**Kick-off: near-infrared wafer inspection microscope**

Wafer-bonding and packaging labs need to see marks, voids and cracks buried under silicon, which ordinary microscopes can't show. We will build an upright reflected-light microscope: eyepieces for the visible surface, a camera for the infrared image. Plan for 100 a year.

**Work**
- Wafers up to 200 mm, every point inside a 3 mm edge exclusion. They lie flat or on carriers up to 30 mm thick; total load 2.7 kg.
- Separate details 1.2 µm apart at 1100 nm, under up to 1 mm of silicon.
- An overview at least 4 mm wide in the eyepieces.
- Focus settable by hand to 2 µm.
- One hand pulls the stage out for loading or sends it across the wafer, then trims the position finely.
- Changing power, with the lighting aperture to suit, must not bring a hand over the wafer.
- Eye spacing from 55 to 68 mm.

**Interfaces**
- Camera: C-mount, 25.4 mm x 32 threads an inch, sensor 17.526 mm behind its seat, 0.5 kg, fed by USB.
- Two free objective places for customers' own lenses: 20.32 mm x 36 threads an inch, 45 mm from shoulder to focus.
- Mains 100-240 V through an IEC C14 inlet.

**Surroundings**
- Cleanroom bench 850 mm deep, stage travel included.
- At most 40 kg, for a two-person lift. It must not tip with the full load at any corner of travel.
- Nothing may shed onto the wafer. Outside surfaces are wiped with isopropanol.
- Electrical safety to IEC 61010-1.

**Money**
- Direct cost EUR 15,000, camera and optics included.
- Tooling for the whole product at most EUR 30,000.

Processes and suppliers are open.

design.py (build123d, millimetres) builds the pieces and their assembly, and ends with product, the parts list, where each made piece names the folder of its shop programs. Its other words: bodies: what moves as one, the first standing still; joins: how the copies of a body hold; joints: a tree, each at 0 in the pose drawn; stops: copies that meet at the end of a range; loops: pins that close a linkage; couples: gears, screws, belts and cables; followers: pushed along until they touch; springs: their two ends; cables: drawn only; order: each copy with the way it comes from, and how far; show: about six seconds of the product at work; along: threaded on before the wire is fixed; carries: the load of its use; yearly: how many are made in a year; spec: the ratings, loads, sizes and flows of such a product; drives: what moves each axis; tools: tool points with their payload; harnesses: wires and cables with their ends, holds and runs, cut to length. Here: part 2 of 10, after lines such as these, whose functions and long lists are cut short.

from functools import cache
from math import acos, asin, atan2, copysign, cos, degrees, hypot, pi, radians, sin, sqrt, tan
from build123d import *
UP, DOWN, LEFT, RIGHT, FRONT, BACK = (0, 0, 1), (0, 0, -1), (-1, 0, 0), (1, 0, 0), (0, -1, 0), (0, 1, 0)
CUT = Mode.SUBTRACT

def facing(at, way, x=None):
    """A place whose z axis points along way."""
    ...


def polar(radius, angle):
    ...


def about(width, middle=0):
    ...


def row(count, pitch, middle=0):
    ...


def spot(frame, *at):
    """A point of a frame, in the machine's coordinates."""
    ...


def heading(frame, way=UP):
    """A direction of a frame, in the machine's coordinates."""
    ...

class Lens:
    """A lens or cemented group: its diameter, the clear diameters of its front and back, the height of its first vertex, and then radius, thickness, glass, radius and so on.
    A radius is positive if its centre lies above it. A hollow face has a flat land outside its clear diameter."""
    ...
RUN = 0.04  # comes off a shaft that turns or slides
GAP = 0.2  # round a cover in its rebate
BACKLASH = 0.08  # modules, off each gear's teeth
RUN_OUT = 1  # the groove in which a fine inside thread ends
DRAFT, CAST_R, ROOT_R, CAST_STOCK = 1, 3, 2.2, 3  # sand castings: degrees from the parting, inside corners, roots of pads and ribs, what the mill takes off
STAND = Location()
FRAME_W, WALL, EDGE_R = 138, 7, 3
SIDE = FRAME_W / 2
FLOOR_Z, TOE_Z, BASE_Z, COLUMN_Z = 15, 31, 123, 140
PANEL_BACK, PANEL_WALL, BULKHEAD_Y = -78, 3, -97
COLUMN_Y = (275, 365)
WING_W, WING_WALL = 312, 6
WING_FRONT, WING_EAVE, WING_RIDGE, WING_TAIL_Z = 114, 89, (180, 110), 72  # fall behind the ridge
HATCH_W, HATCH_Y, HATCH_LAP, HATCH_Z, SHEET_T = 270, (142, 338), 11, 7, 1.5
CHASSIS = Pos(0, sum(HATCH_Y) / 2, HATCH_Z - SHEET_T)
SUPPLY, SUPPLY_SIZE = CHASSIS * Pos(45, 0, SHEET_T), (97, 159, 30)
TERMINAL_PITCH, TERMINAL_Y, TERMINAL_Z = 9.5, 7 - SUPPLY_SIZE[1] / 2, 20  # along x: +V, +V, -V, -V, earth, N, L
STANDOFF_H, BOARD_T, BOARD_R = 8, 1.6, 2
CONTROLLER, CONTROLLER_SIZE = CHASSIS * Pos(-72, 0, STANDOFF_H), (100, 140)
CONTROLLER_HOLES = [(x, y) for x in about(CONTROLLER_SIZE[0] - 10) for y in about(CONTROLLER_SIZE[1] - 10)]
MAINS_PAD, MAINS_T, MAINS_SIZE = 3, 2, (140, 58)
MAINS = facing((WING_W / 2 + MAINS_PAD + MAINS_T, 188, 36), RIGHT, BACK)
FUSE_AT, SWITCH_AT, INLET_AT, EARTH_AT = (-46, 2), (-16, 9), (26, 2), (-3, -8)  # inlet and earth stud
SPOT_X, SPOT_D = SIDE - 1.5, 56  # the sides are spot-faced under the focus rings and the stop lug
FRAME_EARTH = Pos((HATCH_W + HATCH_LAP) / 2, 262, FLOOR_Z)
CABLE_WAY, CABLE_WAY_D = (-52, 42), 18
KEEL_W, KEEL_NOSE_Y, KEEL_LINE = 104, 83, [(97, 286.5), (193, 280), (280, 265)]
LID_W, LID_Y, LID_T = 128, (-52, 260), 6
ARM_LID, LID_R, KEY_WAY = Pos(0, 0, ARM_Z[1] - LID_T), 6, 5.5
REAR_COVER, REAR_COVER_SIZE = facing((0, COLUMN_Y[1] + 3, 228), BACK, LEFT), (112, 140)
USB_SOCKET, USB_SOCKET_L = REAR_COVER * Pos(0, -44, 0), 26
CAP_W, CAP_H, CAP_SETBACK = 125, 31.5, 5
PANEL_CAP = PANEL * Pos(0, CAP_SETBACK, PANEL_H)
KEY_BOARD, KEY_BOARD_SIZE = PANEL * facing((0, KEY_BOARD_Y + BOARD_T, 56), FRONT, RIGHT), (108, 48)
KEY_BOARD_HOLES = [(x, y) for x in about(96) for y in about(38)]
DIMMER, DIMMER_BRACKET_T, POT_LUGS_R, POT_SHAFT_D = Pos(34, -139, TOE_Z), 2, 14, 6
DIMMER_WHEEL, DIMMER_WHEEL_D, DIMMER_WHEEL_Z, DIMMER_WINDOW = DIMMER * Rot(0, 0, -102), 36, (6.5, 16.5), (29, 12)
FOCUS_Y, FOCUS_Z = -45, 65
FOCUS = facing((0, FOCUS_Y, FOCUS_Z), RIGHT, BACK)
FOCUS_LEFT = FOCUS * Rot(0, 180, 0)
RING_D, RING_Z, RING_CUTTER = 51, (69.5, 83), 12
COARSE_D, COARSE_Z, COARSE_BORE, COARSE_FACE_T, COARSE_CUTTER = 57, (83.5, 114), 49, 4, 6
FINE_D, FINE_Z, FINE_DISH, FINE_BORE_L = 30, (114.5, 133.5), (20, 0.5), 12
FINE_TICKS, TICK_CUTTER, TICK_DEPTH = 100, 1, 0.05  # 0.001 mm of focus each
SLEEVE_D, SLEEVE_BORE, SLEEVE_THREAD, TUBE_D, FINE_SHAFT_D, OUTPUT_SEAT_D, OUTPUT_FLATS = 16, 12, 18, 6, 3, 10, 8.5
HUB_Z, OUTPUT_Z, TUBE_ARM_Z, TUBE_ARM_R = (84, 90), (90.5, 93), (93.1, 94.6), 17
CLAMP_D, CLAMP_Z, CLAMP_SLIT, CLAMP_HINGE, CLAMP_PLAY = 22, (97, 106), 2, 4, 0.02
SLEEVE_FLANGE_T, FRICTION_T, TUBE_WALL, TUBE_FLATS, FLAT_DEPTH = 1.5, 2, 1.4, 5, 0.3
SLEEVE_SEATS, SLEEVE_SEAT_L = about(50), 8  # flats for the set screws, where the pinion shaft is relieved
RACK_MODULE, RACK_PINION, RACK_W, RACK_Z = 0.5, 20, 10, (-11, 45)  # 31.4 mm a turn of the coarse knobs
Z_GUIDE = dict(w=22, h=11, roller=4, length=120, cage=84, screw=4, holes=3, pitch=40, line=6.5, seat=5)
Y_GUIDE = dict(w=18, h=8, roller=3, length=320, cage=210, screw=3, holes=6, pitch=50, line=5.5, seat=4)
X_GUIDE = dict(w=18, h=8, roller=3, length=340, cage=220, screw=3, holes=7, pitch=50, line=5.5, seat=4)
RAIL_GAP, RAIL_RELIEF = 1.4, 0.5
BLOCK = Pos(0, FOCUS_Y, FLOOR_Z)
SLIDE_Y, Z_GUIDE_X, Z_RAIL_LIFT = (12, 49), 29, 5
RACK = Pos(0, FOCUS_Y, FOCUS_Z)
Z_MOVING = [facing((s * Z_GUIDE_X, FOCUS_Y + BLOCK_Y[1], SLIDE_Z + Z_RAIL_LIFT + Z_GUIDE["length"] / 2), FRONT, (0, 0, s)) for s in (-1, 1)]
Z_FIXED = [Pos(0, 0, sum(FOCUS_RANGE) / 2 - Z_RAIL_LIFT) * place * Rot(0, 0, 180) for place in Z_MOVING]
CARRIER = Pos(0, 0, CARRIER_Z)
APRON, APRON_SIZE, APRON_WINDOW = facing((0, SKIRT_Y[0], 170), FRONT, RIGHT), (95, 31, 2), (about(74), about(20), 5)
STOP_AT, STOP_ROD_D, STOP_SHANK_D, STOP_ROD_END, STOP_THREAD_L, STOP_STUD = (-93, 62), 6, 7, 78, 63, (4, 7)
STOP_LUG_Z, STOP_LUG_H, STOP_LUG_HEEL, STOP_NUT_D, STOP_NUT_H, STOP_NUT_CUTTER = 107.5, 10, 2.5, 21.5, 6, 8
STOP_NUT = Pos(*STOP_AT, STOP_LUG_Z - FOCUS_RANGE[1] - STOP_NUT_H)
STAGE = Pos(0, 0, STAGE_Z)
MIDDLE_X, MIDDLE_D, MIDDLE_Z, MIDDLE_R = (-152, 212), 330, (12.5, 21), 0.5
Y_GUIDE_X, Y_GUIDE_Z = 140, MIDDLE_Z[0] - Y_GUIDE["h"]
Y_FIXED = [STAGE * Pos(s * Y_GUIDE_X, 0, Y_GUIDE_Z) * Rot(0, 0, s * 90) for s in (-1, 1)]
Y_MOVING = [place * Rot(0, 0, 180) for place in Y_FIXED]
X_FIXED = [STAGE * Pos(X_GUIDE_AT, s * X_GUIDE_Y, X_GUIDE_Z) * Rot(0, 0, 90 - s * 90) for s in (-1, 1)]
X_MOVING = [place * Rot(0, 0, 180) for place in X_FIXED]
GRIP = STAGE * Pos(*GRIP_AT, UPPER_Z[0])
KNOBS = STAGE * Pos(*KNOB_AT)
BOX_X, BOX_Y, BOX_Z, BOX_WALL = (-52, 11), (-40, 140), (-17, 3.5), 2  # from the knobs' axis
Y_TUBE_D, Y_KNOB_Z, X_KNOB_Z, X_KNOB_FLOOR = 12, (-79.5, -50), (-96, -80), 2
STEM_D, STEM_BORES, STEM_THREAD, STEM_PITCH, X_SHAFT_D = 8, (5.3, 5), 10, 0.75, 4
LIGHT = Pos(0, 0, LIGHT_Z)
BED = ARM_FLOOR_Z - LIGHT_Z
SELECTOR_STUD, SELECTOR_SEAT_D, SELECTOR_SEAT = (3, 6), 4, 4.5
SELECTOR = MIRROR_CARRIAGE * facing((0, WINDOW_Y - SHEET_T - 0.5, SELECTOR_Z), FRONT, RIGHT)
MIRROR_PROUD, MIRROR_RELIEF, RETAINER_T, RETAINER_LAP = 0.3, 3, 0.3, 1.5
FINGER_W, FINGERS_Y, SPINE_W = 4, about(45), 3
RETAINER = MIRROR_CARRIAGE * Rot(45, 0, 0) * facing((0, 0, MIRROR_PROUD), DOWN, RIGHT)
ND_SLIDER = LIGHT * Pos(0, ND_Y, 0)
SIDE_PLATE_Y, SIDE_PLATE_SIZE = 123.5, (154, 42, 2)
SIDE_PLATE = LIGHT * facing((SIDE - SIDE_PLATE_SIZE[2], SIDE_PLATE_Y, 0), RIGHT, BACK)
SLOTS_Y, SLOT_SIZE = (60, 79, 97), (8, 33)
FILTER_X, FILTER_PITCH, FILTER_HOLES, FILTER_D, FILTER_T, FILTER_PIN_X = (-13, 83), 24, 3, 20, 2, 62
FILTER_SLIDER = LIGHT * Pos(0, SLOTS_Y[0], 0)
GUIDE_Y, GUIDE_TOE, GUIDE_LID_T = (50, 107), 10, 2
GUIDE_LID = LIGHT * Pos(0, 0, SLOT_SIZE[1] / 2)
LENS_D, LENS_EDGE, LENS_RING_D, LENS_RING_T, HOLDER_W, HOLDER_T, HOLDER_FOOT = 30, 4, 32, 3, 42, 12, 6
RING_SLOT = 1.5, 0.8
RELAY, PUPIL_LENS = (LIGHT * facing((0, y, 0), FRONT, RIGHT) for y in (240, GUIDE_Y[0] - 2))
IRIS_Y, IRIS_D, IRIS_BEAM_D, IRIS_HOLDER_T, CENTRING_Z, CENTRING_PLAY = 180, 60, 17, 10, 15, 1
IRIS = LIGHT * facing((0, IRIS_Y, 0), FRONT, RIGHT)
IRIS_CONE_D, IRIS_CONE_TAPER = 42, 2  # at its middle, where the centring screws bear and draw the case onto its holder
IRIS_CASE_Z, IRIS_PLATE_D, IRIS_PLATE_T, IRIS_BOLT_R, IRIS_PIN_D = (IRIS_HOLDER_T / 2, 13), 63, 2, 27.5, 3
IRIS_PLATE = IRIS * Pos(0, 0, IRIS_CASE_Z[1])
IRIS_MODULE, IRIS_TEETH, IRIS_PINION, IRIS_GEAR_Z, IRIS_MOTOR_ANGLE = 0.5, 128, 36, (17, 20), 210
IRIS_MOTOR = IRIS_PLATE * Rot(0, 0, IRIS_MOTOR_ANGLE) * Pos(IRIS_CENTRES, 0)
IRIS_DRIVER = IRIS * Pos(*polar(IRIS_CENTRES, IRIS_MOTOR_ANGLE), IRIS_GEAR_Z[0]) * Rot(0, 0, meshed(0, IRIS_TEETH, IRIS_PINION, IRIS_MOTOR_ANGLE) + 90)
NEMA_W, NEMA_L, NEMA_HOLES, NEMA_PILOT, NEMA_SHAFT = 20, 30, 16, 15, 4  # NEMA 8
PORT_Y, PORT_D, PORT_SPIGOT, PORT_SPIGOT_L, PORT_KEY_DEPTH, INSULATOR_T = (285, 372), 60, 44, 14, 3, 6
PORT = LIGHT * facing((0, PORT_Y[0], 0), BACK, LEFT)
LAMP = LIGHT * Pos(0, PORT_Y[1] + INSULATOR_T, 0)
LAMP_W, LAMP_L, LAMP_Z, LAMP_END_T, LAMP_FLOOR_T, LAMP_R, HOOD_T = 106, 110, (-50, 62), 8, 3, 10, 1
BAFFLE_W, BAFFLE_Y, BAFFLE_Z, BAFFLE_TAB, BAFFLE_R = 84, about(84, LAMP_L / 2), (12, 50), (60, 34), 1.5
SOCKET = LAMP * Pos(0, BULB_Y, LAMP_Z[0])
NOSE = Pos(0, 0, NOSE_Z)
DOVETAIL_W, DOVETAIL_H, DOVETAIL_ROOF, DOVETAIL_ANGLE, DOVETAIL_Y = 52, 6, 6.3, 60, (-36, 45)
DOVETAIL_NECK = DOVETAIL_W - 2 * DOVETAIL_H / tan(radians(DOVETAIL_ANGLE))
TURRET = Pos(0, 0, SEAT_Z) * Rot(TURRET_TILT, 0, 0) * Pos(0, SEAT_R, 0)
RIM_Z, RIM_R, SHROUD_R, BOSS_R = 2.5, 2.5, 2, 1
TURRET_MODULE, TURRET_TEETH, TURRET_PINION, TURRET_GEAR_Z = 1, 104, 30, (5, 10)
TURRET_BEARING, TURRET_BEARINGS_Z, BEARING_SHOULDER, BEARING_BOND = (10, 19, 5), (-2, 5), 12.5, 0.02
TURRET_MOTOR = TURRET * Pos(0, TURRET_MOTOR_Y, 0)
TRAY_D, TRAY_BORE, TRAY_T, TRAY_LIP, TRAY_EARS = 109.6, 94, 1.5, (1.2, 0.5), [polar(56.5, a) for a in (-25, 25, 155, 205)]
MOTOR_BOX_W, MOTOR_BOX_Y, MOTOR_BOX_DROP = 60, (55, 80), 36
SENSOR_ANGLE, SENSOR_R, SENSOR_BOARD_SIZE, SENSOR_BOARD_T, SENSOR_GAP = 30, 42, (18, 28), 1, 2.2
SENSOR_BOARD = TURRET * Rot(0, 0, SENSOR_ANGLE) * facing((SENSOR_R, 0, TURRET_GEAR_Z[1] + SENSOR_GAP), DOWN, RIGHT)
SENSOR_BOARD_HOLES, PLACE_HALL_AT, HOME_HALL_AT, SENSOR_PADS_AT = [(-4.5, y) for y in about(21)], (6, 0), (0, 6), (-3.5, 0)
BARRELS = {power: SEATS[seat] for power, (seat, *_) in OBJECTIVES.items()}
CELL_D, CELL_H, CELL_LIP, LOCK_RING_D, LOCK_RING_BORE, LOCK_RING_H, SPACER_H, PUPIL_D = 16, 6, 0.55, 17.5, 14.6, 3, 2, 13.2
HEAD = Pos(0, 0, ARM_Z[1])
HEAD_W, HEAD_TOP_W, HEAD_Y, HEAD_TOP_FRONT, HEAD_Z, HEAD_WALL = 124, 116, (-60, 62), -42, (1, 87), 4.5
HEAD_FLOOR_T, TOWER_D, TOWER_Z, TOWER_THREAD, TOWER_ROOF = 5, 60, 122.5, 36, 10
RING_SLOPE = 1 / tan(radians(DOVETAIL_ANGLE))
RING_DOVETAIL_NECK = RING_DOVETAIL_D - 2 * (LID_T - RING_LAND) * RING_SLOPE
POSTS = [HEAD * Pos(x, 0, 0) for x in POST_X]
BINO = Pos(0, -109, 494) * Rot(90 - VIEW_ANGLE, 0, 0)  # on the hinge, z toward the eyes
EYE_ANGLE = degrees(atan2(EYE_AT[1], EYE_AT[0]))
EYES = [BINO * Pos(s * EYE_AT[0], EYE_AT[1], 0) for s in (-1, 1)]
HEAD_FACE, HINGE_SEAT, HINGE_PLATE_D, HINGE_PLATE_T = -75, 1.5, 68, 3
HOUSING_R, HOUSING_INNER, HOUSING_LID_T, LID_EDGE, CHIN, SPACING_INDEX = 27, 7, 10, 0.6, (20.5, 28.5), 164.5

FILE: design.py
LID_POST_D, LID_POST_H, LID_POST_R, LID_POST_ANGLES = 5, 8, 22.5, (-42, 32)
HINGE_D, HINGE_CAP_H = 39, 14
# Each housing has a hollow knuckle round the end of its prism. The left one turns on the head, the right one on the left
HINGE_BEAM_D, HINGE_THREAD, HINGE_PITCH, HINGE_THREAD_L, HINGE_JOURNAL, HINGE_FLANGE_D, HINGE_FLANGE_T = 22, 25, 0.75, 4, 26, 30, 1.2
KNUCKLE_BORE, KNUCKLE_FLOOR, KNUCKLE_NECK, KNUCKLE_BOLT_R, KNUCKLE_WASHER_T, COVER_NOTCH = 30.5, 3, 25.4, 17.4, 0.8, 1.8
KNUCKLE_ROOM = (21, -0.6)  # radius and centre of the hollow in which the other knuckle turns
HINGE_SHIM_T, HINGE_SPRING_L = 0.2, 1.6  # the spring is 3 long when free and gives 7 N for each tenth; the shim is chosen for 0.5 Nm
HINGE_JOURNAL_L = KNUCKLE_WASHER_T + KNUCKLE_FLOOR + HINGE_SHIM_T + HINGE_SPRING_L
RHOMB_W, RHOMB_BEVEL, RHOMB_GAP = 23, 2, 0.3
RHOMB_LIFT = HINGE_JOURNAL_L + HINGE_FLANGE_T + RHOMB_GAP
COVER_Z = about(HINGE_THREAD_L, HEAD_FACE + RHOMB_LIFT + RHOMB_W + RHOMB_GAP + HINGE_THREAD_L / 2)
KNUCKLES = [(HEAD_FACE + KNUCKLE_WASHER_T, COVER_Z[0]), (COVER_Z[1] + KNUCKLE_WASHER_T, 0)]
RHOMB_Z = [HEAD_FACE + RHOMB_LIFT, COVER_Z[1] + RHOMB_LIFT]
SWINGS = [BINO * Rot(0, 0, angle) for angle in (180 - EYE_ANGLE, EYE_ANGLE)]
RHOMBS = [swing * Pos(0, 0, z) for swing, z in zip(SWINGS, RHOMB_Z)]
# Each prism is cemented by its side to a seat, which is screwed down against a milled wall
PRISM_SEAT_SIZE, PRISM_SEAT_AT, PRISM_SEAT_HOLES, POCKET_R = (18, 6, 10), (39, 10), [(x, 0) for x in about(11)], 6
PRISM_SEATS = [rhomb * Pos(PRISM_SEAT_AT[0], s * (RHOMB_W + PRISM_SEAT_SIZE[1]) / 2, PRISM_SEAT_AT[1]) for rhomb, s in zip(RHOMBS, (-1, 1))]
KNUCKLE_COVER = SWINGS[0] * Pos(0, 0, COVER_Z[1])
KNUCKLE_BOLTS = [polar(KNUCKLE_BOLT_R, angle) for angle in (60, 180, 300)]
HINGES = [BINO * Pos(0, 0, HEAD_FACE), KNUCKLE_COVER]
# Two pins in the right knuckle end the spacing's range on the walls of the left prism's pocket
SPACING_PIN_D, SPACING_PIN_L, SPACING_PIN_ANGLE, PRISM_POCKETS = 2, 8, -17.1, [(-12.6, RHOMB_W / 2 + GAP), about(RHOMB_W + 2 * GAP)]
SPACING_PINS = [SWINGS[0] * Rot(0, 0, SPACING_PIN_ANGLE) * facing((KNUCKLE_BORE / 2 + 0.5, 0, z), RIGHT) for z in about(12, RHOMB_Z[1] + RHOMB_W / 2)]
EYEPIECE_D, EYEPIECE_END, EYE_TUBE_D, EYE_TUBE_H, FIELD_D = 30, -8, 43, 12, 23  # 30 mm eyepiece, ISO 10937
IMAGE_Z = EYE_TUBE_H - 10  # the image lies 10 below the shoulder, ISO 9345
EYE_TUBES = [eye * Rot(0, 0, 45) for eye in EYES]
EYE_TUBE_FLOAT, EYE_TUBE_BOLTS = 0.4, [polar(18.2, angle) for angle in (90, 210, 330)]  # each tube is slid on its lid until the two images coincide
LID_BORE = EYEPIECE_D + 2 * (EYE_TUBE_FLOAT + GAP)
# The eyepiece has f 25, and its exit pupil lies 18 to 20 above the glass. Both groups move with the dioptre ring
FIELD_LENS = Lens(26, 24.4, 24.6, 16.8, 119, 6.3, "N-LASF44", -21.5, 3.9, "N-SF57", 18.6, 8.6, "N-PSK53A", -41.2)
EYE_LENS = Lens(26, 24.6, 21, 36, 21.4, 10.8, "N-SF57", 80)
EYE_SPACER_Z = FIELD_LENS.back(FIELD_LENS.back_d), EYE_LENS.front(EYE_LENS.front_d)
EYE_CELL_D, EYE_CELL_Z, EYE_CELL_FLOOR, EYE_RING_D, EYE_RING_T, FIELD_STOP_H, EYEPIECE_BORE = 29, 16.6, 13.3, 27, 2.5, 4, 24.5
DIOPTRE, DIOPTRE_THREAD, DIOPTRE_PITCH, DIOPTRE_PIN_Z, DIOPTRE_THREAD_TOP = 25**2 / 1000, 35, 2, 29.5, 39  # mm a dioptre
EYEPIECE_BODY_D, DIOPTRE_D, DIOPTRE_Z, DIOPTRE_CUTTER, DIOPTRE_TICKS = 41, 43, (27, 50), 3, 9  # a quarter of a dioptre each
DIOPTRE_TRAVEL = 5 * DIOPTRE
DIOPTRE_RANGE, DIOPTRE_RUN_OUT = about(720 * DIOPTRE_TRAVEL / DIOPTRE_PITCH), 3
DIOPTRE_NECK = (DIOPTRE_Z[0] - DIOPTRE_TRAVEL, DIOPTRE_PIN_Z + 1 + DIOPTRE_TRAVEL), 32
PHOTO_TUBE, PHOTO_TUBE_H, PHOTO_TUBE_FLOOR, PHOTO_BEAM_D, ADAPTER_SPIGOT = HEAD * Pos(0, 0, TOWER_Z), 33.5, 20, 28, 42
PATH_GLASS_D, PATH_GLASS_L, PATH_GLASS_Z, PATH_GLASS_LIP = 25, 73, -54, 1.5  # carries the image 24.5 further, to the camera's sensor
ADAPTER, ADAPTER_H, ADAPTER_THREAD, ADAPTER_BORE = PHOTO_TUBE * Pos(0, 0, PHOTO_TUBE_H), 25, 46, 36
ADAPTER_GROOVE = (ADAPTER_H - 9, ADAPTER_H - 8), 55
FOCUS_RING, FOCUS_RING_H = ADAPTER * Pos(0, 0, ADAPTER_H), 20
ADAPTER_PITCH, ADAPTER_SHOULDER, CAMERA_LIFT, LOCK_OPEN = 0.75, ADAPTER_H - 0.5, (-0.5, 2), 180
CAMERA_RING_RANGE = [360 * z / ADAPTER_PITCH for z in CAMERA_LIFT]
C_MOUNT, C_MOUNT_H, C_SEAT_D, C_SEAT_Z = FOCUS_RING * Pos(0, 0, FOCUS_RING_H), 12, 32, 2
C_GROOVE = about(4, C_MOUNT_H / 2), C_SEAT_D - 2
CAMERA_SLEEVE, LOCK_Z = C_MOUNT * Rot(0, 0, 42), -FOCUS_RING_H - 4
LOCK_SLOT_W, LOCK_SLOT_FLOOR, LOCK_SLOT_Z = 3.1, 1.5 - ADAPTER_BORE / 2, [LOCK_Z - lift for lift in CAMERA_LIFT]
C_D, C_PITCH, C_L, C_FLANGE_BACK, C_BORE = 25.4, 25.4 / 32, 4, 17.526, 21  # C-mount, ISO 10935
CAMERA, CAMERA_W, CAMERA_Z = C_MOUNT * Pos(0, 0, C_MOUNT_H), 71, (10.5, 73.5)

# ---------------------------------------------------------------- detents

DETENT_D, DETENT_Z, DETENT_THREAD, DETENT_BALL, DETENT_DROP, DETENT_SPARE, NOTCH_ANGLE = 4, (0.3, 9.3), 11, 2.5, 0.55, 0.25, 120
CARRIAGE_SOLE, ND_TRACK = -18, BED + 5
# Each lies where the ball meets its track, with z toward the plunger.
SELECTOR_DETENT = LIGHT * facing((0, -25, CARRIAGE_SOLE), DOWN)
ND_DETENT = ND_SLIDER * Pos(0, 0, ND_TRACK)
FILTER_DETENT = FILTER_SLIDER * facing((FILTER_PITCH / 2, 0, 0.05 - SLOT_SIZE[1] / 2), DOWN)
SHUTTLE_DETENT = HEAD * Pos(0, 38, HEAD_FLOOR_T)
DETENTS = [SELECTOR_DETENT, ND_DETENT, FILTER_DETENT, SHUTTLE_DETENT]
# The turret's click: a ball in a reamed guide, under a leaf spring that presses with 4 N in a notch and 8 N between two
CLICK, CLICK_BALL, CLICK_DROP, CLICK_GUIDE_Z, CLICK_SEAT_Z = TURRET * Pos(-45, 0, TURRET_GEAR_Z[1]), 6, 1.2, 3.6, 8.5
CLICK_SPRING_X, CLICK_SPRING_W, CLICK_SPRING_T, CLICK_BEND, CLICK_BEND_R, CLICK_PRELOAD = (-3.5, 35), 8, 0.4, 10, 2, 4
CLICK_KNEE_X = (CLICK_SEAT_Z + CLICK_DROP - CLICK_BALL / 2 * (1 + 1 / cos(radians(CLICK_BEND)))) / tan(radians(CLICK_BEND))
CLICK_POCKET = (CLICK_SPRING_X[0] - 2, CLICK_SPRING_X[1] + 1.5), about(CLICK_SPRING_W + 2), 3

# ---------------------------------------------------------------- wiring

# The nets of each socket, from pin 1 on
DIMMER_NETS = ["+5V", "BRIGHTNESS", "GND"]
PANEL_NETS = [*DIMMER_NETS, "KEY1", "KEY2", "KEY3", "KEY4"]
NOSEPIECE_NETS = ["TURRET+", "TURRET-", "+5V", "GND", "PLACE", "HOME"]
IRIS_NETS = ["IRIS_A+", "IRIS_A-", "IRIS_B+", "IRIS_B-", "+5V", "GND", "IRIS_HOME"]
USB_NETS = ["VBUS", "D-", "D+", "GND", "SCREEN"]
TIE_MOUNT_H, NOSE_PLUG_AT = 4, (18, 185, 298)
# Each lies on an inside wall, with x along its cable.
TIE_MOUNTS = {
    **{name: facing((WALL - SIDE, y, CABLE_WAY[1]), RIGHT, BACK) for name, y in (("bulkhead", -72), ("well", 10), ("behind well", 102))},
    **{f"{hand} {name}": facing((s * (SIDE - WALL), 318, z), (-s, 0, 0), UP) for hand, s in (("left", -1), ("right", 1)) for name, z in (("foot", 192), ("column", 258))},
    **{name: facing((x, COLUMN_Y[1] - WALL, 98), FRONT, UP) for name, x in zip(("lamp feed", "nosepiece drop", "usb"), row(3, 20))},
    "rib": facing((WALL - SIDE, 255, 72), RIGHT, BACK), "iris drop": facing((WALL - SIDE, 313, 88), RIGHT, UP), "deck": facing((0, 262, BASE_Z - WALL - 1), DOWN, BACK),
    "arm": facing((WALL - SIDE, 258, 352), RIGHT, FRONT), "keel": facing((KEEL_W / 2 - 6, 240, 302), LEFT, BACK),
    "mains": facing((90, WING_FRONT + WING_WALL, 56), BACK, LEFT),
}

# ---------------------------------------------------------------- screws and threads

PITCH = {2: 0.4, 2.5: 0.45, 3: 0.5, 4: 0.7, 5: 0.8, 6: 1, 8: 1.25}
CLEARANCE = {2: 2.4, 2.5: 2.9, 3: 3.4, 4: 4.5, 5: 5.5, 6: 6.6, 8: 9}
CAP_HEAD = {2: 3.8, 2.5: 4.5, 3: 5.5, 4: 7, 5: 8.5, 6: 10, 8: 13}
CAP_KEY = {2: 1.5, 2.5: 2, 3: 2.5, 4: 3, 5: 4, 6: 5, 8: 6}
SMALL_KEY = {2: 1.3, 2.5: 1.5, 3: 2, 4: 2.5}
SUNK_HEAD, TIP_FLAT, POINT_FLAT = 2.24, 0.38, 0.125  # head diameter, and radius of a flat tip and of a cone point, in thread diameters
CAP, BUTTON_HEAD, PAN, SUNK, GRUB, CONE_POINT = "ISO4762", "ISO7380", "ISO7045", "ISO10642", "ISO4026", "ISO4027"


class Screws:
    """Like screws that make one joint. points: under the heads (set screws: their tips), in each of the frames; way: out of the hole;
    grip: what they clamp (set screws: the length of their tapped hole)."""

    all = []

    def __init__(self, name, kind, d, length, frames, points, way, grip):
        self.name, self.kind, self.d, self.length, self.grip = name, kind, d, length, grip
        frames = frames if isinstance(frames, list) else [frames]
        self.places = [frame * facing(at, way) * Pos(0, 0, length * (kind in (GRUB, CONE_POINT))) for frame in frames for at in points]
        Screws.all.append(self)

    def copies(self):
        return [place * make_screw(self.kind, self.d, self.length) for place in self.places]


def rail_screws(name, guide, rails, length, grip=None):
    """Through a rail into its plate, or, with a grip, through the plate into the rail."""
    seat = -grip if grip else guide["seat"]
    points = [(x, guide["line"], seat) for x in row(guide["holes"], guide["pitch"])]
    return Screws(name, CAP, guide["screw"], length, rails, points, DOWN, grip or guide["h"] - seat)


COLUMN_SCREWS = Screws("Column screw", CAP, 8, 30, STAND, [(x, y, COLUMN_Z - 16) for x in about(96) for y in (296, 330)], DOWN, 16)
CHASSIS_SCREWS = Screws("Chassis screw", BUTTON_HEAD, 4, 8, CHASSIS, [(x, y, 0) for x in row(3, 110) for y in about(HATCH_Y[1] - HATCH_Y[0] + HATCH_LAP)], DOWN, SHEET_T)
SUPPLY_SCREWS = Screws("Supply screw", BUTTON_HEAD, 3, 5, SUPPLY, [(x, y, -SHEET_T) for x in about(66) for y in about(78)], DOWN, SHEET_T)
CONTROLLER_SCREWS = Screws("Controller screw", BUTTON_HEAD, 3, 6, CONTROLLER, [(*at, BOARD_T) for at in CONTROLLER_HOLES], UP, BOARD_T)
MAINS_SCREWS = Screws("Mains plate screw", SUNK, 2.5, 8, MAINS, [(x, y, 0) for x in about(MAINS_SIZE[0] - 10) for y in about(MAINS_SIZE[1] - 12)], UP, MAINS_T)
INLET_SCREWS = Screws("Inlet screw", SUNK, 3, 10, MAINS, [(x, INLET_AT[1], 3) for x in about(40, INLET_AT[0])], UP, 3 + MAINS_T)
EARTH_SCREWS = Screws("Frame earth screw", SUNK, 4, 20, FRAME_EARTH, [(0, 0, HATCH_Z - FLOOR_Z)], DOWN, 2.5)  # bonds by its thread in the bare casting
REAR_SCREWS = Screws("Rear cover screw", BUTTON_HEAD, 3, 6, REAR_COVER, [(x, y, SHEET_T) for x in about(REAR_COVER_SIZE[0] - 11) for y in about(REAR_COVER_SIZE[1] - 11)], UP, SHEET_T)
LID_SCREWS = Screws("Arm lid screw", SUNK, 4, 12, ARM_LID, [(x, y, LID_T) for x in about(112) for y in (-36, 45, 234)], UP, LID_T)
PANEL_SCREWS = Screws("Panel screw", SUNK, 3, 8, [facing((s * SIDE, -92, 77), (s, 0, 0), UP) for s in (-1, 1)], [(x, 0, 0) for x in about(68)], UP, PANEL_WALL)
CAP_SCREWS = Screws("Panel cap screw", CAP, 3, 8, PANEL_CAP, [(x, 40, -PANEL_WALL) for x in about(CAP_W - 14)], DOWN, PANEL_WALL)
KEY_BOARD_SCREWS = Screws("Switch board screw", BUTTON_HEAD, 3, 6, KEY_BOARD, [(*at, 0) for at in KEY_BOARD_HOLES], DOWN, BOARD_T)
DIMMER_SCREWS = Screws("Dimmer screw", BUTTON_HEAD, 3, 8, DIMMER, [(x, 26, DIMMER_BRACKET_T) for x in about(14)], UP, DIMMER_BRACKET_T)
WHEEL_SCREWS = Screws("Brightness wheel screw", GRUB, 3, 8, DIMMER_WHEEL, [(POT_SHAFT_D / 2 - 0.5, 0, sum(DIMMER_WHEEL_Z) / 2)], RIGHT, 16)
INSERT_D, INSERT_L = 4, 4
INSERTS = [place * Pos(0, 0, -screws.grip) for screws in (KEY_BOARD_SCREWS, CAP_SCREWS) for place in screws.places]
USB_SCREWS = Screws("USB socket screw", BUTTON_HEAD, 3, 6, USB_SOCKET, [(x, 0, SHEET_T) for x in about(28)], UP, SHEET_T)

BLOCK_SCREWS = Screws("Focus block screw", CAP, 6, 16, BLOCK, [(x, y, -5.5) for x in about(76) for y in (-9, 12)], DOWN, 5.5)
Z_FIXED_SCREWS = rail_screws("Z rail screw", Z_GUIDE, Z_FIXED, 14)
Z_MOVING_SCREWS = rail_screws("Z caged rail screw", Z_GUIDE, Z_MOVING, 16, 10)
Z_PRELOAD = Screws("Z preload screw", GRUB, 4, 6, Z_FIXED[0], [(x, Z_GUIDE["w"] / 2, Z_GUIDE["h"] / 2) for x in row(Z_GUIDE["holes"], Z_GUIDE["pitch"])], BACK, 7)
RACK_SCREWS = Screws("Rack screw", CAP, 3, 20, RACK, [(0, SLIDE_Y[0] + 16, z) for z in (RACK_Z[0] + 7, RACK_Z[1] - 7)], BACK, 16)
SLEEVE_SCREWS = Screws("Sleeve screw", GRUB, 4, 8, FOCUS, [(FLAT_DEPTH - SLEEVE_D / 2, 0, z) for z in SLEEVE_SEATS], LEFT, 10)
COLLAR_SCREWS = Screws("Side collar screw", GRUB, 4, 12, FOCUS_LEFT, [(SLEEVE_D / 2 - RUN / 2, 0, sum(RING_Z) / 2)], RIGHT, 18)
TUBE_ARM_SCREWS = Screws("Tube arm screw", CAP, 3, 8, FOCUS, [(TUBE_ARM_R, 0, TUBE_ARM_Z[1])], UP, TUBE_ARM_Z[1] - TUBE_ARM_Z[0])
HUB_SCREWS = Screws("Knob hub screw", CAP, 2.5, 12, FOCUS_LEFT, [(4.5, 6.5, sum(CLAMP_Z) / 2)], RIGHT, 4.5)
COARSE_SCREWS = Screws("Coarse knob screw", SUNK, 2, 8, [side * Rot(0, 0, a) for side in (FOCUS_LEFT, FOCUS) for a in (0, 180)], [(0, COARSE_D / 2 - 0.4, sum(HUB_Z) / 2)], BACK, 3.6)
FINE_SCREWS = Screws("Fine knob screw", GRUB, 3, 10, [FOCUS_LEFT, FOCUS], [(0, FLAT_DEPTH - FINE_SHAFT_D / 2, FINE_Z[0] + 6)], FRONT, 14)
CARRIER_SCREWS = Screws("Carrier screw", CAP, 5, 16, CARRIER, [(s * x, FOCUS_Y + y, 6) for s in (-1, 1) for x, y in ((10, 20), (20, 41))], UP, 6)
APRON_SCREWS = Screws("Apron screw", SUNK, 2, 6, APRON, [(x, y, APRON_SIZE[2]) for x in about(87) for y in about(22)], UP, APRON_SIZE[2])
LUG_SCREWS = Screws("Stop lug screw", CAP, 4, 8, STAND, [(-SIDE - 2, STOP_AT[1] + y, STOP_LUG_Z + 4.5) for y in (13, 23)], LEFT, SIDE + 2 - SPOT_X)
STOP_NUT_SCREWS = Screws("Stop nut screw", GRUB, 3, 6, STOP_NUT, [(0, STOP_ROD_D / 2, STOP_NUT_H / 2)], BACK, 8)

STAGE_SCREWS = Screws("Stage screw", CAP, 5, 12, STAGE, [(x, y, -5) for x in about(127) for y in (-100, 68)], DOWN, 5)
Y_FIXED_SCREWS = rail_screws("Y caged rail screw", Y_GUIDE, Y_FIXED, 10, Y_GUIDE_Z)
Y_MOVING_SCREWS = rail_screws("Y rail screw", Y_GUIDE, Y_MOVING, 8)
X_FIXED_SCREWS = rail_screws("X caged rail screw", X_GUIDE, X_FIXED, 8, 2.3)
X_MOVING_SCREWS = rail_screws("X rail screw", X_GUIDE, X_MOVING, 8)
X_PRELOAD = Screws("X preload screw", GRUB, 3, 3, X_FIXED[0], [(x, X_GUIDE["w"] / 2, 3.5) for x in row(X_GUIDE["holes"], X_GUIDE["pitch"])], BACK, 4)
Y_PRELOAD = Screws("Y preload screw", GRUB, 3, 3, Y_MOVING[0], [(x, Y_GUIDE["w"] / 2, 4.5) for x in row(Y_GUIDE["holes"], Y_GUIDE["pitch"])], BACK, 4)
GRIP_SCREWS = Screws("Grip screw", CAP, 3, 12, GRIP, [(*polar(11, a), 5) for a in (90, 210, 330)], UP, 5)
DRIVE_SCREWS = Screws("Drive plate screw", CAP, 4, 12, KNOBS, [(x, y, MIDDLE_Z[0] - 4.5) for x, y in ((-42, -8), (2, 20), (-42, 75), (2, 125))], DOWN, 4.5)
BOX_SCREWS = Screws("Drive cover screw", BUTTON_HEAD, 3, 6, [KNOBS * facing((sum(BOX_X) / 2, y, 0.5), (0, s, 0)) for y, s in zip(BOX_Y, (-1, 1))], [(0, 0, 0)], UP, BOX_WALL)
Y_KNOB_SCREWS = Screws("Y knob screw", GRUB, 3, 5, KNOBS * Rot(0, 0, 20), [(0, (RUN - Y_TUBE_D) / 2, Y_KNOB_Z[1] - 5)], FRONT, 6)
X_KNOB_SCREWS = Screws("X knob screw", GRUB, 3, 8, KNOBS, [(0, X_SHAFT_D / 2 - FLAT_DEPTH, X_KNOB_Z[0] + 7)], BACK, 12)

SIDE_SCREWS = Screws("Side plate screw", SUNK, 2, 6, SIDE_PLATE, [(x, y, SIDE_PLATE_SIZE[2]) for x in about(145) for y in about(33)], UP, SIDE_PLATE_SIZE[2])
SELECTOR_SCREWS = Screws("Selector lever screw", GRUB, 2, 3, SELECTOR, [((SELECTOR_SEAT_D - RUN) / 2, 0, SELECTOR_SEAT / 2)], RIGHT, 3.1)
MIRROR_SCREWS = Screws("Mirror frame screw", CAP, 4, 12, LIGHT, [(x, y, ND_TRACK) for x, y in ((32, -10), (32, 14), (-32, 22.5))], UP, ND_TRACK - BED)
RETAINER_SCREWS = Screws("Mirror retainer screw", PAN, 2, 4, RETAINER, [(0, y, RETAINER_T) for y in FINGERS_Y], UP, RETAINER_T)
GUIDE_SCREWS = Screws("Slider guide screw", CAP, 4, 12, LIGHT, [(x, y, BED + HOLDER_FOOT) for x in about(70) for y in (GUIDE_Y[0] - GUIDE_TOE / 2, GUIDE_Y[1] + GUIDE_TOE / 2)], UP, HOLDER_FOOT)
GUIDE_LID_SCREWS = Screws("Guide lid screw", BUTTON_HEAD, 3, 8, GUIDE_LID, [(x, y + 9.5, GUIDE_LID_T) for x in about(80) for y in SLOTS_Y[:2]], UP, GUIDE_LID_T)
RELAY_SCREWS = Screws("Lens holder screw", CAP, 4, 12, RELAY, [(x, BED + HOLDER_FOOT, 2) for x in about(58)], BACK, HOLDER_FOOT)
IRIS_SCREWS = Screws("Iris holder screw", CAP, 4, 12, IRIS, [(x, BED + HOLDER_FOOT, -11) for x in (-8, 24)], BACK, HOLDER_FOOT)
IRIS_PLATE_SCREWS = Screws("Iris plate screw", PAN, 2, 6, IRIS_PLATE, [(*polar(IRIS_BOLT_R, IRIS_MOTOR_ANGLE + a), IRIS_PLATE_T) for a in (-30, 30, 130, 230)], UP, IRIS_PLATE_T)
IRIS_GEAR_SCREWS = Screws("Iris gear screw", PAN, 2, 6, IRIS, [(*polar(12.5, a), IRIS_GEAR_Z[1]) for a in (0, 120, 240)], UP, IRIS_GEAR_Z[1] - IRIS_GEAR_Z[0])
IRIS_MOTOR_SCREWS = Screws("Iris motor screw", PAN, 2, 4, IRIS_MOTOR, [(x, y, IRIS_PLATE_T) for x in about(NEMA_HOLES) for y in about(NEMA_HOLES)], UP, IRIS_PLATE_T)
CENTRING_SCREWS = Screws("Centring screw", GRUB, 4, 25, IRIS, [(sqrt((IRIS_CONE_D / 2 + RUN) ** 2 - (CENTRING_Z - 4 * TIP_FLAT) ** 2), y, 0) for y in about(2 * CENTRING_Z)], RIGHT, 18)
IRIS_PINION_SCREWS = Screws("Iris pinion screw", GRUB, 3, 4, IRIS_DRIVER, [(1.5, 0, 6)], RIGHT, 5)
PORT_LOCK = Screws("Lamp port screw", GRUB, 5, 16, PORT, [(PORT_SPIGOT / 2 - PORT_KEY_DEPTH, 0, -PORT_SPIGOT_L / 2)], RIGHT, 18)
PORT_SCREWS = Screws("Lamp front screw", CAP, 4, 25, LAMP, [(x, LAMP_END_T, z) for x in about(34) for z in about(34)], BACK, LAMP_END_T + INSULATOR_T)
LAMP_FLOOR_SCREWS = Screws("Lamp floor screw", BUTTON_HEAD, 3, 10, LAMP, [(x, y, LAMP_Z[0] - LAMP_FLOOR_T) for x in about(80) for y in about(LAMP_L - LAMP_END_T, LAMP_L / 2)], DOWN, LAMP_FLOOR_T)
SOCKET_SCREWS = Screws("Lamp socket screw", BUTTON_HEAD, 3, 8, SOCKET, [(x, 0, -LAMP_FLOOR_T) for x in about(22)], DOWN, LAMP_FLOOR_T)

BAFFLE_SCREWS = Screws("Lamp baffle screw", BUTTON_HEAD, 3, 6, LAMP, [(x, LAMP_END_T + HOOD_T, BAFFLE_TAB[1] + 5) for x in about(BAFFLE_TAB[0] - 16)], BACK, HOOD_T)
HOOD_SCREWS = Screws("Lamp hood screw", BUTTON_HEAD, 3, 6, [LAMP * facing((s * (LAMP_W / 2 + HOOD_T), LAMP_L / 2, -30), (s, 0, 0), BACK) for s in (-1, 1)], [(x, 0, 0) for x in about(LAMP_L - LAMP_END_T)], UP, HOOD_T)

NOSE_CLAMP_Z = 4
NOSE_SCREWS = Screws("Nosepiece clamp screw", GRUB, 4, 16, NOSE, [(DOVETAIL_NECK / 2 + (NOSE_CLAMP_Z + 4 * TIP_FLAT) / tan(radians(DOVETAIL_ANGLE)), 0, NOSE_CLAMP_Z)], RIGHT, 18)
DOVETAIL_SCREWS = Screws("Dovetail screw", SUNK, 4, 12, NOSE, [(*at, DOVETAIL_H) for at in ((-15, 34), (15, 34), (-16, -26), (16, 12))], UP, DOVETAIL_H)
MOTOR_BOX_SCREWS = Screws("Motor housing screw", CAP, 3, 10, TURRET, [(x, MOTOR_BOX_Y[0] + 3.5, RIM_Z + 3) for x in about(43)], UP, 3)
TURRET_MOTOR_SCREWS = Screws("Turret motor screw", SUNK, 2, 5, TURRET_MOTOR, [(x, 0, RIM_Z) for x in about(11)], UP, RIM_Z)
TRAY_SCREWS = Screws("Dust tray screw", SUNK, 2, 6, TURRET, [(*at, RIM_Z - TRAY_T) for at in TRAY_EARS], DOWN, TRAY_T)
CLICK_SCREWS = Screws("Click spring screw", BUTTON_HEAD, 2.5, 5, CLICK, [(x, 0, CLICK_SEAT_Z + CLICK_SPRING_T) for x in (24.5, 31)], UP, CLICK_SPRING_T)
SENSOR_SCREWS = Screws("Sensor board screw", PAN, 2, 4, SENSOR_BOARD, [(*at, 0) for at in SENSOR_BOARD_HOLES], UP, SENSOR_BOARD_T)
CELL_SCREWS = Screws(
    "Cell screw", GRUB, 2, 3, [place * Rot(0, 0, a) for place in BARRELS.values() for a in (0, 120, 240)], [(0, (CELL_D - RUN / 2) / 2, -LOCK_RING_H - CELL_H / 2)], BACK, 4)

HEAD_SCREWS = Screws("Head clamp screw", CONE_POINT, 4, 20, HEAD, [((RING_DOVETAIL_NECK - RUN) / 2 + (LID_T / 2 + 4 * POINT_FLAT) * RING_SLOPE, 0, -LID_T / 2)], RIGHT, 18)
HEAD_FLOOR_HOLES = [(x, y) for x in about(HEAD_W - 18) for y in (HEAD_Y[0] + 12, HEAD_Y[1] - 9)]
HEAD_FLOOR_SCREWS = Screws("Head floor screw", SUNK, 3, 12, HEAD, [(*at, 0) for at in HEAD_FLOOR_HOLES], DOWN, HEAD_FLOOR_T)
POST_SCREWS = Screws("Rod post screw", SUNK, 3, 12, POSTS, [(0, y, 0) for y in (22, 38)], DOWN, HEAD_FLOOR_T)
KNUCKLE_SCREWS = Screws("Knuckle cover screw", PAN, 2, 6, KNUCKLE_COVER, [(*at, -COVER_NOTCH) for at in KNUCKLE_BOLTS], UP, HINGE_THREAD_L - COVER_NOTCH)
PRISM_SEAT_SCREWS = Screws("Prism seat screw", CAP, 2.5, 16, PRISM_SEATS, [(*at, PRISM_SEAT_SIZE[2]) for at in PRISM_SEAT_HOLES], UP, PRISM_SEAT_SIZE[2])
EYE_TUBE_SCREWS = Screws("Eyepiece tube screw", CAP, 2, 12, EYE_TUBES, [(*at, 7) for at in EYE_TUBE_BOLTS], UP, 7)
LEFT_LID_SCREWS, RIGHT_LID_SCREWS = (
    Screws(f"{hand} lid screw", SUNK, 2, 6, [eye * Rot(0, 0, 90 - s * (90 - a)) for a in LID_POST_ANGLES], [(HOUSING_R - 0.2, 0, -HOUSING_LID_T / 2)], RIGHT, 1.8)
    for hand, eye, s in zip(("Left", "Right"), EYES, (-1, 1))
)
EYEPIECE_SCREWS = Screws("Eyepiece screw", GRUB, 3, 8, EYE_TUBES, [(0, (RUN - EYEPIECE_D) / 2, EYE_TUBE_H / 2)], FRONT, 7)
DIOPTRE_PINS = Screws("Dioptre stop screw", GRUB, 2, 5, EYES, [(0, -DIOPTRE_NECK[1] / 2 - GAP, DIOPTRE_PIN_Z)], FRONT, 8)
ADAPTER_SCREWS = Screws("Adapter screw", GRUB, 4, 8, ADAPTER, [((ADAPTER_SPIGOT - RUN) / 2, 0, -6)], RIGHT, 10)
C_MOUNT_SCREWS = Screws("C-mount screw", GRUB, 3, 12, C_MOUNT * Rot(0, 0, -55), [(0, -C_GROOVE[1] / 2, C_MOUNT_H / 2)], FRONT, 15)
FOCUS_LOCK_SCREWS = Screws("Camera lock screw", GRUB, 3, 12, CAMERA_SLEEVE, [(0, LOCK_SLOT_FLOOR, LOCK_Z)], FRONT, 13)


# ---------------------------------------------------------------- features


def across(along, span, on=STAND):
    """The sketch plane at the start of a span, or at its end along Y. Its two axes are y, z along X; x, z along Y; x, y along Z."""
    plane = {"X": Plane.YZ.offset(span[0]), "Y": Plane.XZ.offset(-span[1]), "Z": Plane.XY.offset(span[0])}[along]
    return Plane(on * plane.location)


def raised(sketch, span, along="Z", mode=Mode.ADD, on=STAND):
    """Extrudes a sketch over a span of an axis."""
    plane = across(along, span, on)
    extrude(plane * sketch, span[1] - span[0], dir=plane.z_dir, mode=mode)


def outline(corners):
    """A polygon; a third number rounds that corner."""
    with BuildSketch() as sketch:
        Polygon(*[c[:2] for c in corners], align=None)
        for u, v, radius in (c for c in corners if len(c) == 3):
            fillet(sketch.vertices().sort_by_distance((u, v, 0))[0], radius)
    return sketch.sketch


def oblong(u, v, r=0):
    """A rectangle over two spans, with corners of radius r."""
    with BuildSketch() as sketch:
        with Locations((sum(u) / 2, sum(v) / 2)):
            RectangleRounded(u[1] - u[0], v[1] - v[0], r) if r else Rectangle(u[1] - u[0], v[1] - v[0])
    return sketch.sketch


def slots(width, *runs):
    """Round-ended slots, each from one centre to another."""
    with BuildSketch() as sketch:
        for a, b in runs:
            with Locations(((a[0] + b[0]) / 2, (a[1] + b[1]) / 2)):
                SlotCenterToCenter(hypot(b[0] - a[0], b[1] - a[1]), width, rotation=degrees(atan2(b[1] - a[1], b[0] - a[0])))
    return sketch.sketch


def two_flats(d, flats):
    with BuildSketch() as sketch:
        Circle(d / 2)
        Rectangle(d, flats, mode=Mode.INTERSECT)
    return sketch.sketch


def bowed(width, front, back, bow, corner):
    """A plan with straight sides and a front that is bowed to a radius."""
    edge = front + bow - sqrt(bow**2 - (width / 2) ** 2)
    with BuildSketch() as sketch:
        with BuildLine():
            ThreePointArc((-width / 2, edge), (0, front), (width / 2, edge))
            Polyline((width / 2, edge), (width / 2, back), (-width / 2, back), (-width / 2, edge))
        make_face()
        fillet(sketch.vertices().group_by(Axis.Y)[0], corner)
    return sketch.sketch


def gear(module, teeth, shift=0.0):
    """A spur gear of 20 degrees pressure angle, with a tooth on +x."""
    pressure, pitch_r, backlash = radians(20), module * teeth / 2, BACKLASH * module
    base, root, tip = pitch_r * cos(pressure), pitch_r - (1.25 - shift) * module, pitch_r + (1 + shift) * module

    def half(r):
        roll = acos(min(base / r, 1))
        return degrees((module * (pi / 2 + 2 * shift * tan(pressure)) - backlash) / (2 * pitch_r) + tan(pressure) - pressure - tan(roll) + roll)

    flank = [max(base, root), (max(base, root) + tip) / 2, tip]
    edges = []
    for a in (k * 360 / teeth for k in range(teeth)):
        for s in (-1, 1):
            edges.append(Edge.make_three_point_arc(*[polar(r, a + s * half(r)) for r in flank]))
            if root < base:
                edges.append(Edge.make_line(polar(root, a + s * half(root)), polar(base, a + s * half(base))))
        edges.append(Edge.make_line(polar(tip, a - half(tip)), polar(tip, a + half(tip))))
        edges.append(Edge.make_line(polar(root, a + half(root)), polar(root, a + 360 / teeth - half(root))))
    return Face(Wire(edges))


def prism(corners, span, along="Z", mode=Mode.ADD, on=STAND):
    raised(outline(corners), span, along, mode, on)


def block(x, y, z, r=0, along="Z", mode=Mode.ADD, on=STAND):
    """A box over three spans; r rounds its edges that run along the axis."""
    u, v, span = {"X": (y, z, x), "Y": (x, z, y), "Z": (x, y, z)}[along]
    raised(oblong(u, v, r), span, along, mode, on)


def rod(d, span, at=((0, 0),), along="Z", mode=Mode.ADD, on=STAND):
    with BuildSketch() as sketch:
        with Locations(*at):
            Circle(d / 2)
    raised(sketch.sketch, span, along, mode, on)


def bore(d, span, at=((0, 0),), along="Z", on=STAND):
    rod(d, span, at, along, CUT, on)


def turned(profile, mode=Mode.ADD, on=STAND):
    """Revolves a closed profile of (diameter, z) or (diameter, z, corner radius) about z."""
    section = outline([(c[0] / 2, *c[1:]) for c in profile])
    revolve(Plane(on * Plane.XZ.location) * section, Axis(spot(on), heading(on)), mode=mode)


def stepped(start, *steps):
    """A shaft along z from start; each step is a diameter and where it ends."""
    ends = [start, *(z for _, z in steps)]
    turned([(0, start), *[(d, z) for (d, _), a, b in zip(steps, ends, ends[1:]) for z in (a, b)], (0, ends[-1])])


def relief_of(d, pitch, shoulder, way):
    """Span and diameter of the groove in which an outside thread ends; way leads from the shoulder to the thread."""
    return sorted((shoulder, shoulder + way * round(max(1.2, 1.5 * pitch), 1))), round(d - 1.4 * pitch, 1)


def groove(span, root, outside):
    turned([(root, span[0]), (outside, span[0]), (outside, span[1]), (root, span[1])], CUT)


def relief(d, pitch, shoulder, way):
    groove(*relief_of(d, pitch, shoulder, way), d)


def drafted(section, width, mode=Mode.ADD):
    """A body of a casting that parts at x = 0, from its section of y and z there."""
    extrude(Plane.YZ * section, width / 2, both=True, taper=DRAFT, mode=mode)


def cored(section, width):
    """A room of a casting across x, with all its corners rounded."""
    with BuildPart() as room:
        prism([(*corner, CAST_R + 1)[:3] for corner in section], about(width), "X")
        fillet(room.faces().filter_by(Axis.X).edges(), CAST_R)
    return room.part


def blend(casting):
    """Rounds the edges in which the last pad or rib meets the rest."""
    fillet(casting.edges(Select.NEW), ROOT_R)


def flutes(d, span, count, cutter, depth):
    """Grip flutes round a diameter."""
    bore(cutter, span, [polar((d + cutter) / 2 - depth, (k + 0.5) * 360 / count) for k in range(count)])


def ticks(d, span, angles):
    """The lines of a scale on a diameter."""
    bore(TICK_CUTTER, span, [polar((d + TICK_CUTTER) / 2 - TICK_DEPTH, angle) for angle in angles])


def within(frame, place):
    """A place of the machine as a piece in that frame has it."""
    return frame.inverse() * place


def clearance(screws, frame=STAND, sink=0):
    """Clearance holes for screws, countersunk where their heads are, and sunk or counterbored by sink."""
    d, low, high = screws.d, (Align.CENTER, Align.CENTER, Align.MIN), (Align.CENTER, Align.CENTER, Align.MAX)
    head = SUNK_HEAD * d if screws.kind == SUNK else CAP_HEAD[d] + 0.5 + 0.5 * (d > 3)
    with Locations(*[within(frame, place) for place in screws.places]):
        Cylinder(CLEARANCE[d] / 2, screws.grip + 0.1, align=high, mode=CUT)
        if screws.kind == SUNK:
            with Locations((0, 0, sink)):
                Cone(d / 2, head / 2 + sink, (head - d) / 2 + sink, align=high, mode=CUT)
        elif sink:
            Cylinder(head / 2, sink, align=low, mode=CUT)


def tapped(screws, frame=STAND, past=None):
    """Tapped holes for screws, two pitches past their tips."""
    tip = -screws.length - (2 * PITCH[screws.d] if past is None else past)
    mouth = screws.grip - screws.length if screws.kind in (GRUB, CONE_POINT) else 0.1 - screws.grip
    with Locations(*[within(frame, place) * Pos(0, 0, (tip + mouth) / 2) for place in screws.places]):
        Cylinder(screws.d / 2, mouth - tip, mode=CUT)


def insert_holes(screws, frame):
    """Holes for the heat-set inserts that screws go into."""
    for place in screws.places:
        bore(INSERT_D, (-screws.length - 1.5, -screws.grip), on=within(frame, place))


def hexagon(flats, span, mode=Mode.ADD):
    prism([polar(flats / sqrt(3), a) for a in range(0, 360, 60)], span, mode=mode)


def lens_seat(top, on=STAND):
    """The seat of a 30 mm lens at z = 0, and the thread of its ring up to top."""
    bore(LENS_D + 0.1, (0, top), on=on)
    bore(LENS_RING_D, (LENS_EDGE - GAP - RUN_OUT, top), on=on)


def detent_seat(frame, place, depth, behind=CLEARANCE[DETENT_D]):
    """The thread of a spring plunger, and the hole behind it through which it is set."""
    bore(DETENT_D, (0, DETENT_THREAD), on=within(frame, place))
    bore(behind, (DETENT_THREAD, depth), on=within(frame, place))


def slotted_ring(outside, inside, height):
    rod(outside, (0, height))
    bore(inside, (0, height))
    block(about(outside), about(RING_SLOT[0]), (height - RING_SLOT[1], height), mode=CUT)


def notches(frame, places, ball=DETENT_BALL, drop=DETENT_DROP):
    """The spot-drilled cones in which a detent's ball rests."""
    half = radians(NOTCH_ANGLE / 2)
    depth = ball / 2 / sin(half) - ball / 2 + drop
    for place in places:
        turned([(0, -depth), (2 * depth * tan(half), 0), (0, 0)], CUT, within(frame, place))


# ---------------------------------------------------------------- standard and bought parts


@cache
def make_screw(kind, d, length):
    flat = POINT_FLAT if kind == CONE_POINT else TIP_FLAT
    tip = [(0, -length), (2 * flat * d, -length), (d, (0.5 - flat) * d - length)]
    with BuildPart() as part:
        if kind == CAP:
            turned([*tip, (d, 0), (CAP_HEAD[d], 0), (CAP_HEAD[d], 0.9 * d), (CAP_HEAD[d] - 0.2 * d, d), (0, d)])
            hexagon(CAP_KEY[d], (0.45 * d, d), CUT)
        elif kind == BUTTON_HEAD:
            turned([*tip, (d, 0), (1.9 * d, 0), (1.9 * d, 0.1 * d), (1.5 * d, 0.36 * d), (0.85 * d, 0.55 * d), (0, 0.55 * d)])
            hexagon(SMALL_KEY[d], (0.2 * d, d), CUT)
        elif kind == PAN:
            turned([*tip, (d, 0), (2 * d, 0), (2 * d, 0.8 * d, 0.4 * d), (0, 0.8 * d)])
            raised(slots(0.25 * d, [(x, 0) for x in about(0.8 * d)], [(0, y) for y in about(0.8 * d)]), (0.3 * d, d), mode=CUT)
        elif kind == SUNK:
            turned([*tip, (d, (1 - SUNK_HEAD) * d / 2), (SUNK_HEAD * d, 0), (0, 0)])
            hexagon(SMALL_KEY[d], (-0.44 * d, 0), CUT)
        else:
            turned([*tip, (d, 0), (0, 0)])
            hexagon(d / 2, (-min(0.39 * length, d), 0), CUT)
    return part.part


@cache
def make_ring(outside, inside, height):
    """Washers, standoffs and coil springs."""
    with BuildPart() as part:
        rod(outside, (0, height))
        bore(inside, (0, height))
    return part.part


@cache
def make_pin(d, length):
    """Dowels, ground rods and round filters."""
    with BuildPart() as part:
        rod(d, (0, length))
        chamfer(part.edges().filter_by(GeomType.CIRCLE), min(0.1 * d, 0.1 * length))
    return part.part


@cache
def make_lens(d, edge, crown, land=1.5):
    clear = d / 2 - land
    with BuildPart() as part:
        with BuildSketch(Plane.XZ):
            with BuildLine():
                TangentArc((0, -crown), (clear, 0), tangent=(1, 0))
                Polyline((clear, 0), (d / 2, 0), (d / 2, edge), (clear, edge))
                TangentArc((0, edge + crown), (clear, edge), tangent=(1, 0))
                Line((0, edge + crown), (0, -crown))
            make_face()
        revolve(axis=Axis.Z)
    return part.part


@cache
def make_group(lens):
    front, back = (lens.front_arc / 2, lens.front(lens.front_arc)), (lens.back_arc / 2, lens.rim)
    with BuildPart() as part:
        with BuildSketch(Plane.XZ):
            with BuildLine():
                TangentArc((0, lens.low), front, tangent=(1, 0))
                Polyline(*dict.fromkeys([front, (lens.d / 2, front[1]), (lens.d / 2, back[1]), back]))
                TangentArc((0, lens.high), back, tangent=(1, 0))
                Line((0, lens.high), (0, lens.low))
            make_face()
        revolve(axis=Axis.Z)
    return part.part


@cache
def make_bearing(inner):
    """One ring of a ball bearing; the outer one carries the balls."""
    shaft, seat, width = TURRET_BEARING
    track, ball = (shaft + seat) / 2, 2.4
    with BuildPart() as part:
        add(make_ring(track - ball + 0.8, shaft, width) if inner else make_ring(seat, track - ball + 0.9, width))
        with Locations((0, 0, width / 2)):
            Torus(track / 2, (ball + RUN * inner) / 2, mode=CUT if inner else Mode.ADD)
    return part.part


@cache
def make_rail(caged, w, h, roller, length, cage, screw, holes, pitch, line, seat):
    """One rail of a crossed roller guide. One is tapped, the other counterbored."""

    def vee(reach):
        return [(-reach, h / 2), (0, h / 2 - reach), (reach, h / 2), (0, h / 2 + reach)]

    reach, places = roller / sqrt(2), [(x, line) for x in row(holes, pitch)]
    with BuildPart() as part:
        block(about(length), (RAIL_GAP / 2, w / 2), (0, h))
        rod(h - 2, about(length + 4), [(line, h / 2)], "X")  # end screws keep the cage in
        prism(vee(reach if caged else reach + RUN), about(length), "X", CUT)
        for end in about(length + 4):
            bore(2.5, about(3, end), [(line, h / 2)], "X")
        if caged:
            prism(vee(reach), about(cage), "X")
            bore(screw, (0, h), places)
        else:
            bore(CLEARANCE[screw], (0, h), places)
            bore(CAP_HEAD[screw] + 0.5, (0, seat), places)
    return part.part


def make_power_supply():
    w, length, h = SUPPLY_SIZE
    with BuildPart() as part:
        block(about(w), about(length), (0, h), 1)
        block(about(w - 4), (-length / 2, 14 - length / 2), (8, h), mode=CUT)
        block(about(68), (1 - length / 2, 14 - length / 2), (8, TERMINAL_Z - 2))
        rod(7, (8, TERMINAL_Z), [(x, TERMINAL_Y) for x in row(7, TERMINAL_PITCH)])
        raised(slots(4, *[((-36, y), (36, y)) for y in row(12, 10, 8)]), (h - 1, h), mode=CUT)
        tapped(SUPPLY_SCREWS, SUPPLY)
    return part.part
